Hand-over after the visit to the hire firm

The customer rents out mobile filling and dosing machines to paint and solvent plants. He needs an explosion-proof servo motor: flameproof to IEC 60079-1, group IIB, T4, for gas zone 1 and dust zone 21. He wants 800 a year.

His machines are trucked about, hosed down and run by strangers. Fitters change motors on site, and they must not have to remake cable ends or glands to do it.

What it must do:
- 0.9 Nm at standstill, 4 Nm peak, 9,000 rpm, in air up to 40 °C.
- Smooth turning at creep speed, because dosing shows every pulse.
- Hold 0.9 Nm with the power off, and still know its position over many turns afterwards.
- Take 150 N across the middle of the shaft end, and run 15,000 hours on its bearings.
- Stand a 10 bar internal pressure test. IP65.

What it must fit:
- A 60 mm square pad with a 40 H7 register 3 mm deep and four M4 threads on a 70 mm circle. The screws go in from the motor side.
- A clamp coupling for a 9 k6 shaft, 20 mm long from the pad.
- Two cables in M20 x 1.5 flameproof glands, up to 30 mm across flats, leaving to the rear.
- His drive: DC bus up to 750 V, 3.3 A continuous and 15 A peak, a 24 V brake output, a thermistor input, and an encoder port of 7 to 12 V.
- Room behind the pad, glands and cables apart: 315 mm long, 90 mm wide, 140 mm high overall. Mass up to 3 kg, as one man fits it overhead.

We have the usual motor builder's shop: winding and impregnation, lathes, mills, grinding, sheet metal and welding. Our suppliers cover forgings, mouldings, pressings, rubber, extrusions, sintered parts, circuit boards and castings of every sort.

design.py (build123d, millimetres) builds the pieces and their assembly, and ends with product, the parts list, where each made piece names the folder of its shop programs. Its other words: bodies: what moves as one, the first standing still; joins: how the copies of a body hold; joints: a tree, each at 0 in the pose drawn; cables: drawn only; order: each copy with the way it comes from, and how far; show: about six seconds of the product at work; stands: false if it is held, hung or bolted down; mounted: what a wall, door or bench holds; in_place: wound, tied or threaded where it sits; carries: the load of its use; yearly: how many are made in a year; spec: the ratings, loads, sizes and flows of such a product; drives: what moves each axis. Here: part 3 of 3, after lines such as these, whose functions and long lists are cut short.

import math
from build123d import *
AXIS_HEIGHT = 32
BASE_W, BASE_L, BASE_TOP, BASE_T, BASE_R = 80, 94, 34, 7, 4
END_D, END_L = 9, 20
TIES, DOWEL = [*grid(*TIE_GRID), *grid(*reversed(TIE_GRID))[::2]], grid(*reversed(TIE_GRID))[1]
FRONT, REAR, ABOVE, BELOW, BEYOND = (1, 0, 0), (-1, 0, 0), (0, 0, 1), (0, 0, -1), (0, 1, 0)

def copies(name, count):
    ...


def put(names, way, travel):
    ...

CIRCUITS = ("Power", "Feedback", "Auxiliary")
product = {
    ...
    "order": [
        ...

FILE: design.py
        {"group": "motor", "steps": [
            {"put": ["@rotor"]}, put("@housing", FRONT, 195), put(copies("Tie nut", len(TIES)), REAR, 40),
            put(["Front bearing inner ring-1", "Front bearing outer ring-1"], FRONT, 45), put("Shaft circlip-1", FRONT, 35), put("Wave spring-1", FRONT, 35),
            put("@seal", FRONT, 35)]},
        {"put": ["@motor"]},
        put(["Encoder body-1", "Encoder hub-1"], REAR, 25), put("Encoder screw-1", REAR, 40), put(copies("Torque arm screw", 2), REAR, 60),
        put("Rear housing-1", REAR, 60), put("Safety eye-1", REAR, 120), put(copies("Lug screw", 4), REAR, 120),
        put("Box seal-1", ABOVE, 10), put(copies("Earth clamp", 2), ABOVE, 20), put("@terminals", ABOVE, 20), put("Wire guard-1", ABOVE, 15),
        put(copies("Board screw", 2), ABOVE, 30), put("Earth lug-1", ABOVE, 20), put(copies("Lock washer", 2), ABOVE, 20),
        put(["Earth screw-1", "Inner earth screw-1"], ABOVE, 30),
        put("Encoder plug-1", REAR, 60), put("@rear cover", REAR, 25), put(copies("Rear cover screw", 4), REAR, 20),
        put([f"{name} terminal-1" for name in CIRCUITS], ABOVE, 20),
        put("Box cover-1", ABOVE, 45), put(copies("Box screw", 4), ABOVE, 70),
        put("@plug 1", REAR, 30), put("@plug 2", REAR, 30), put(copies("Rating plate", 2), BEYOND, 15),
    ],
    "show": [{"move": {"shaft": 90}, "seconds": 0.8}, {"move": {"shaft": 1170}, "seconds": 2.2}, {"move": {"shaft": 990}, "seconds": 0.8}, {"move": {"shaft": 0}, "seconds": 2.2}],
    "stands": False,
    "mounted": ["Front flange-1"],
    "carries": [{"on": ["Shaft-1"], "newtons": 150}],
    "spec": {
        "size": [303, BASE_W, 123],
        "grams": 2500 + 135,
        "mates": [["Front flange-1", "PCD 70"], ["Box cover-1", "M20x1.5"]],
        "ip": 65,
        "loads": [{"on": "Shaft-1", "newtons": 150, "way": [0, 0, -1], "at": [END_L / 2, 0, AXIS_HEIGHT]}, {"joint": "shaft", "newton_metres": 4},
                  {"in": "Box cover-1", "bar": 10}, {"in": "Stator housing-1", "bar": 10}],
    },
}
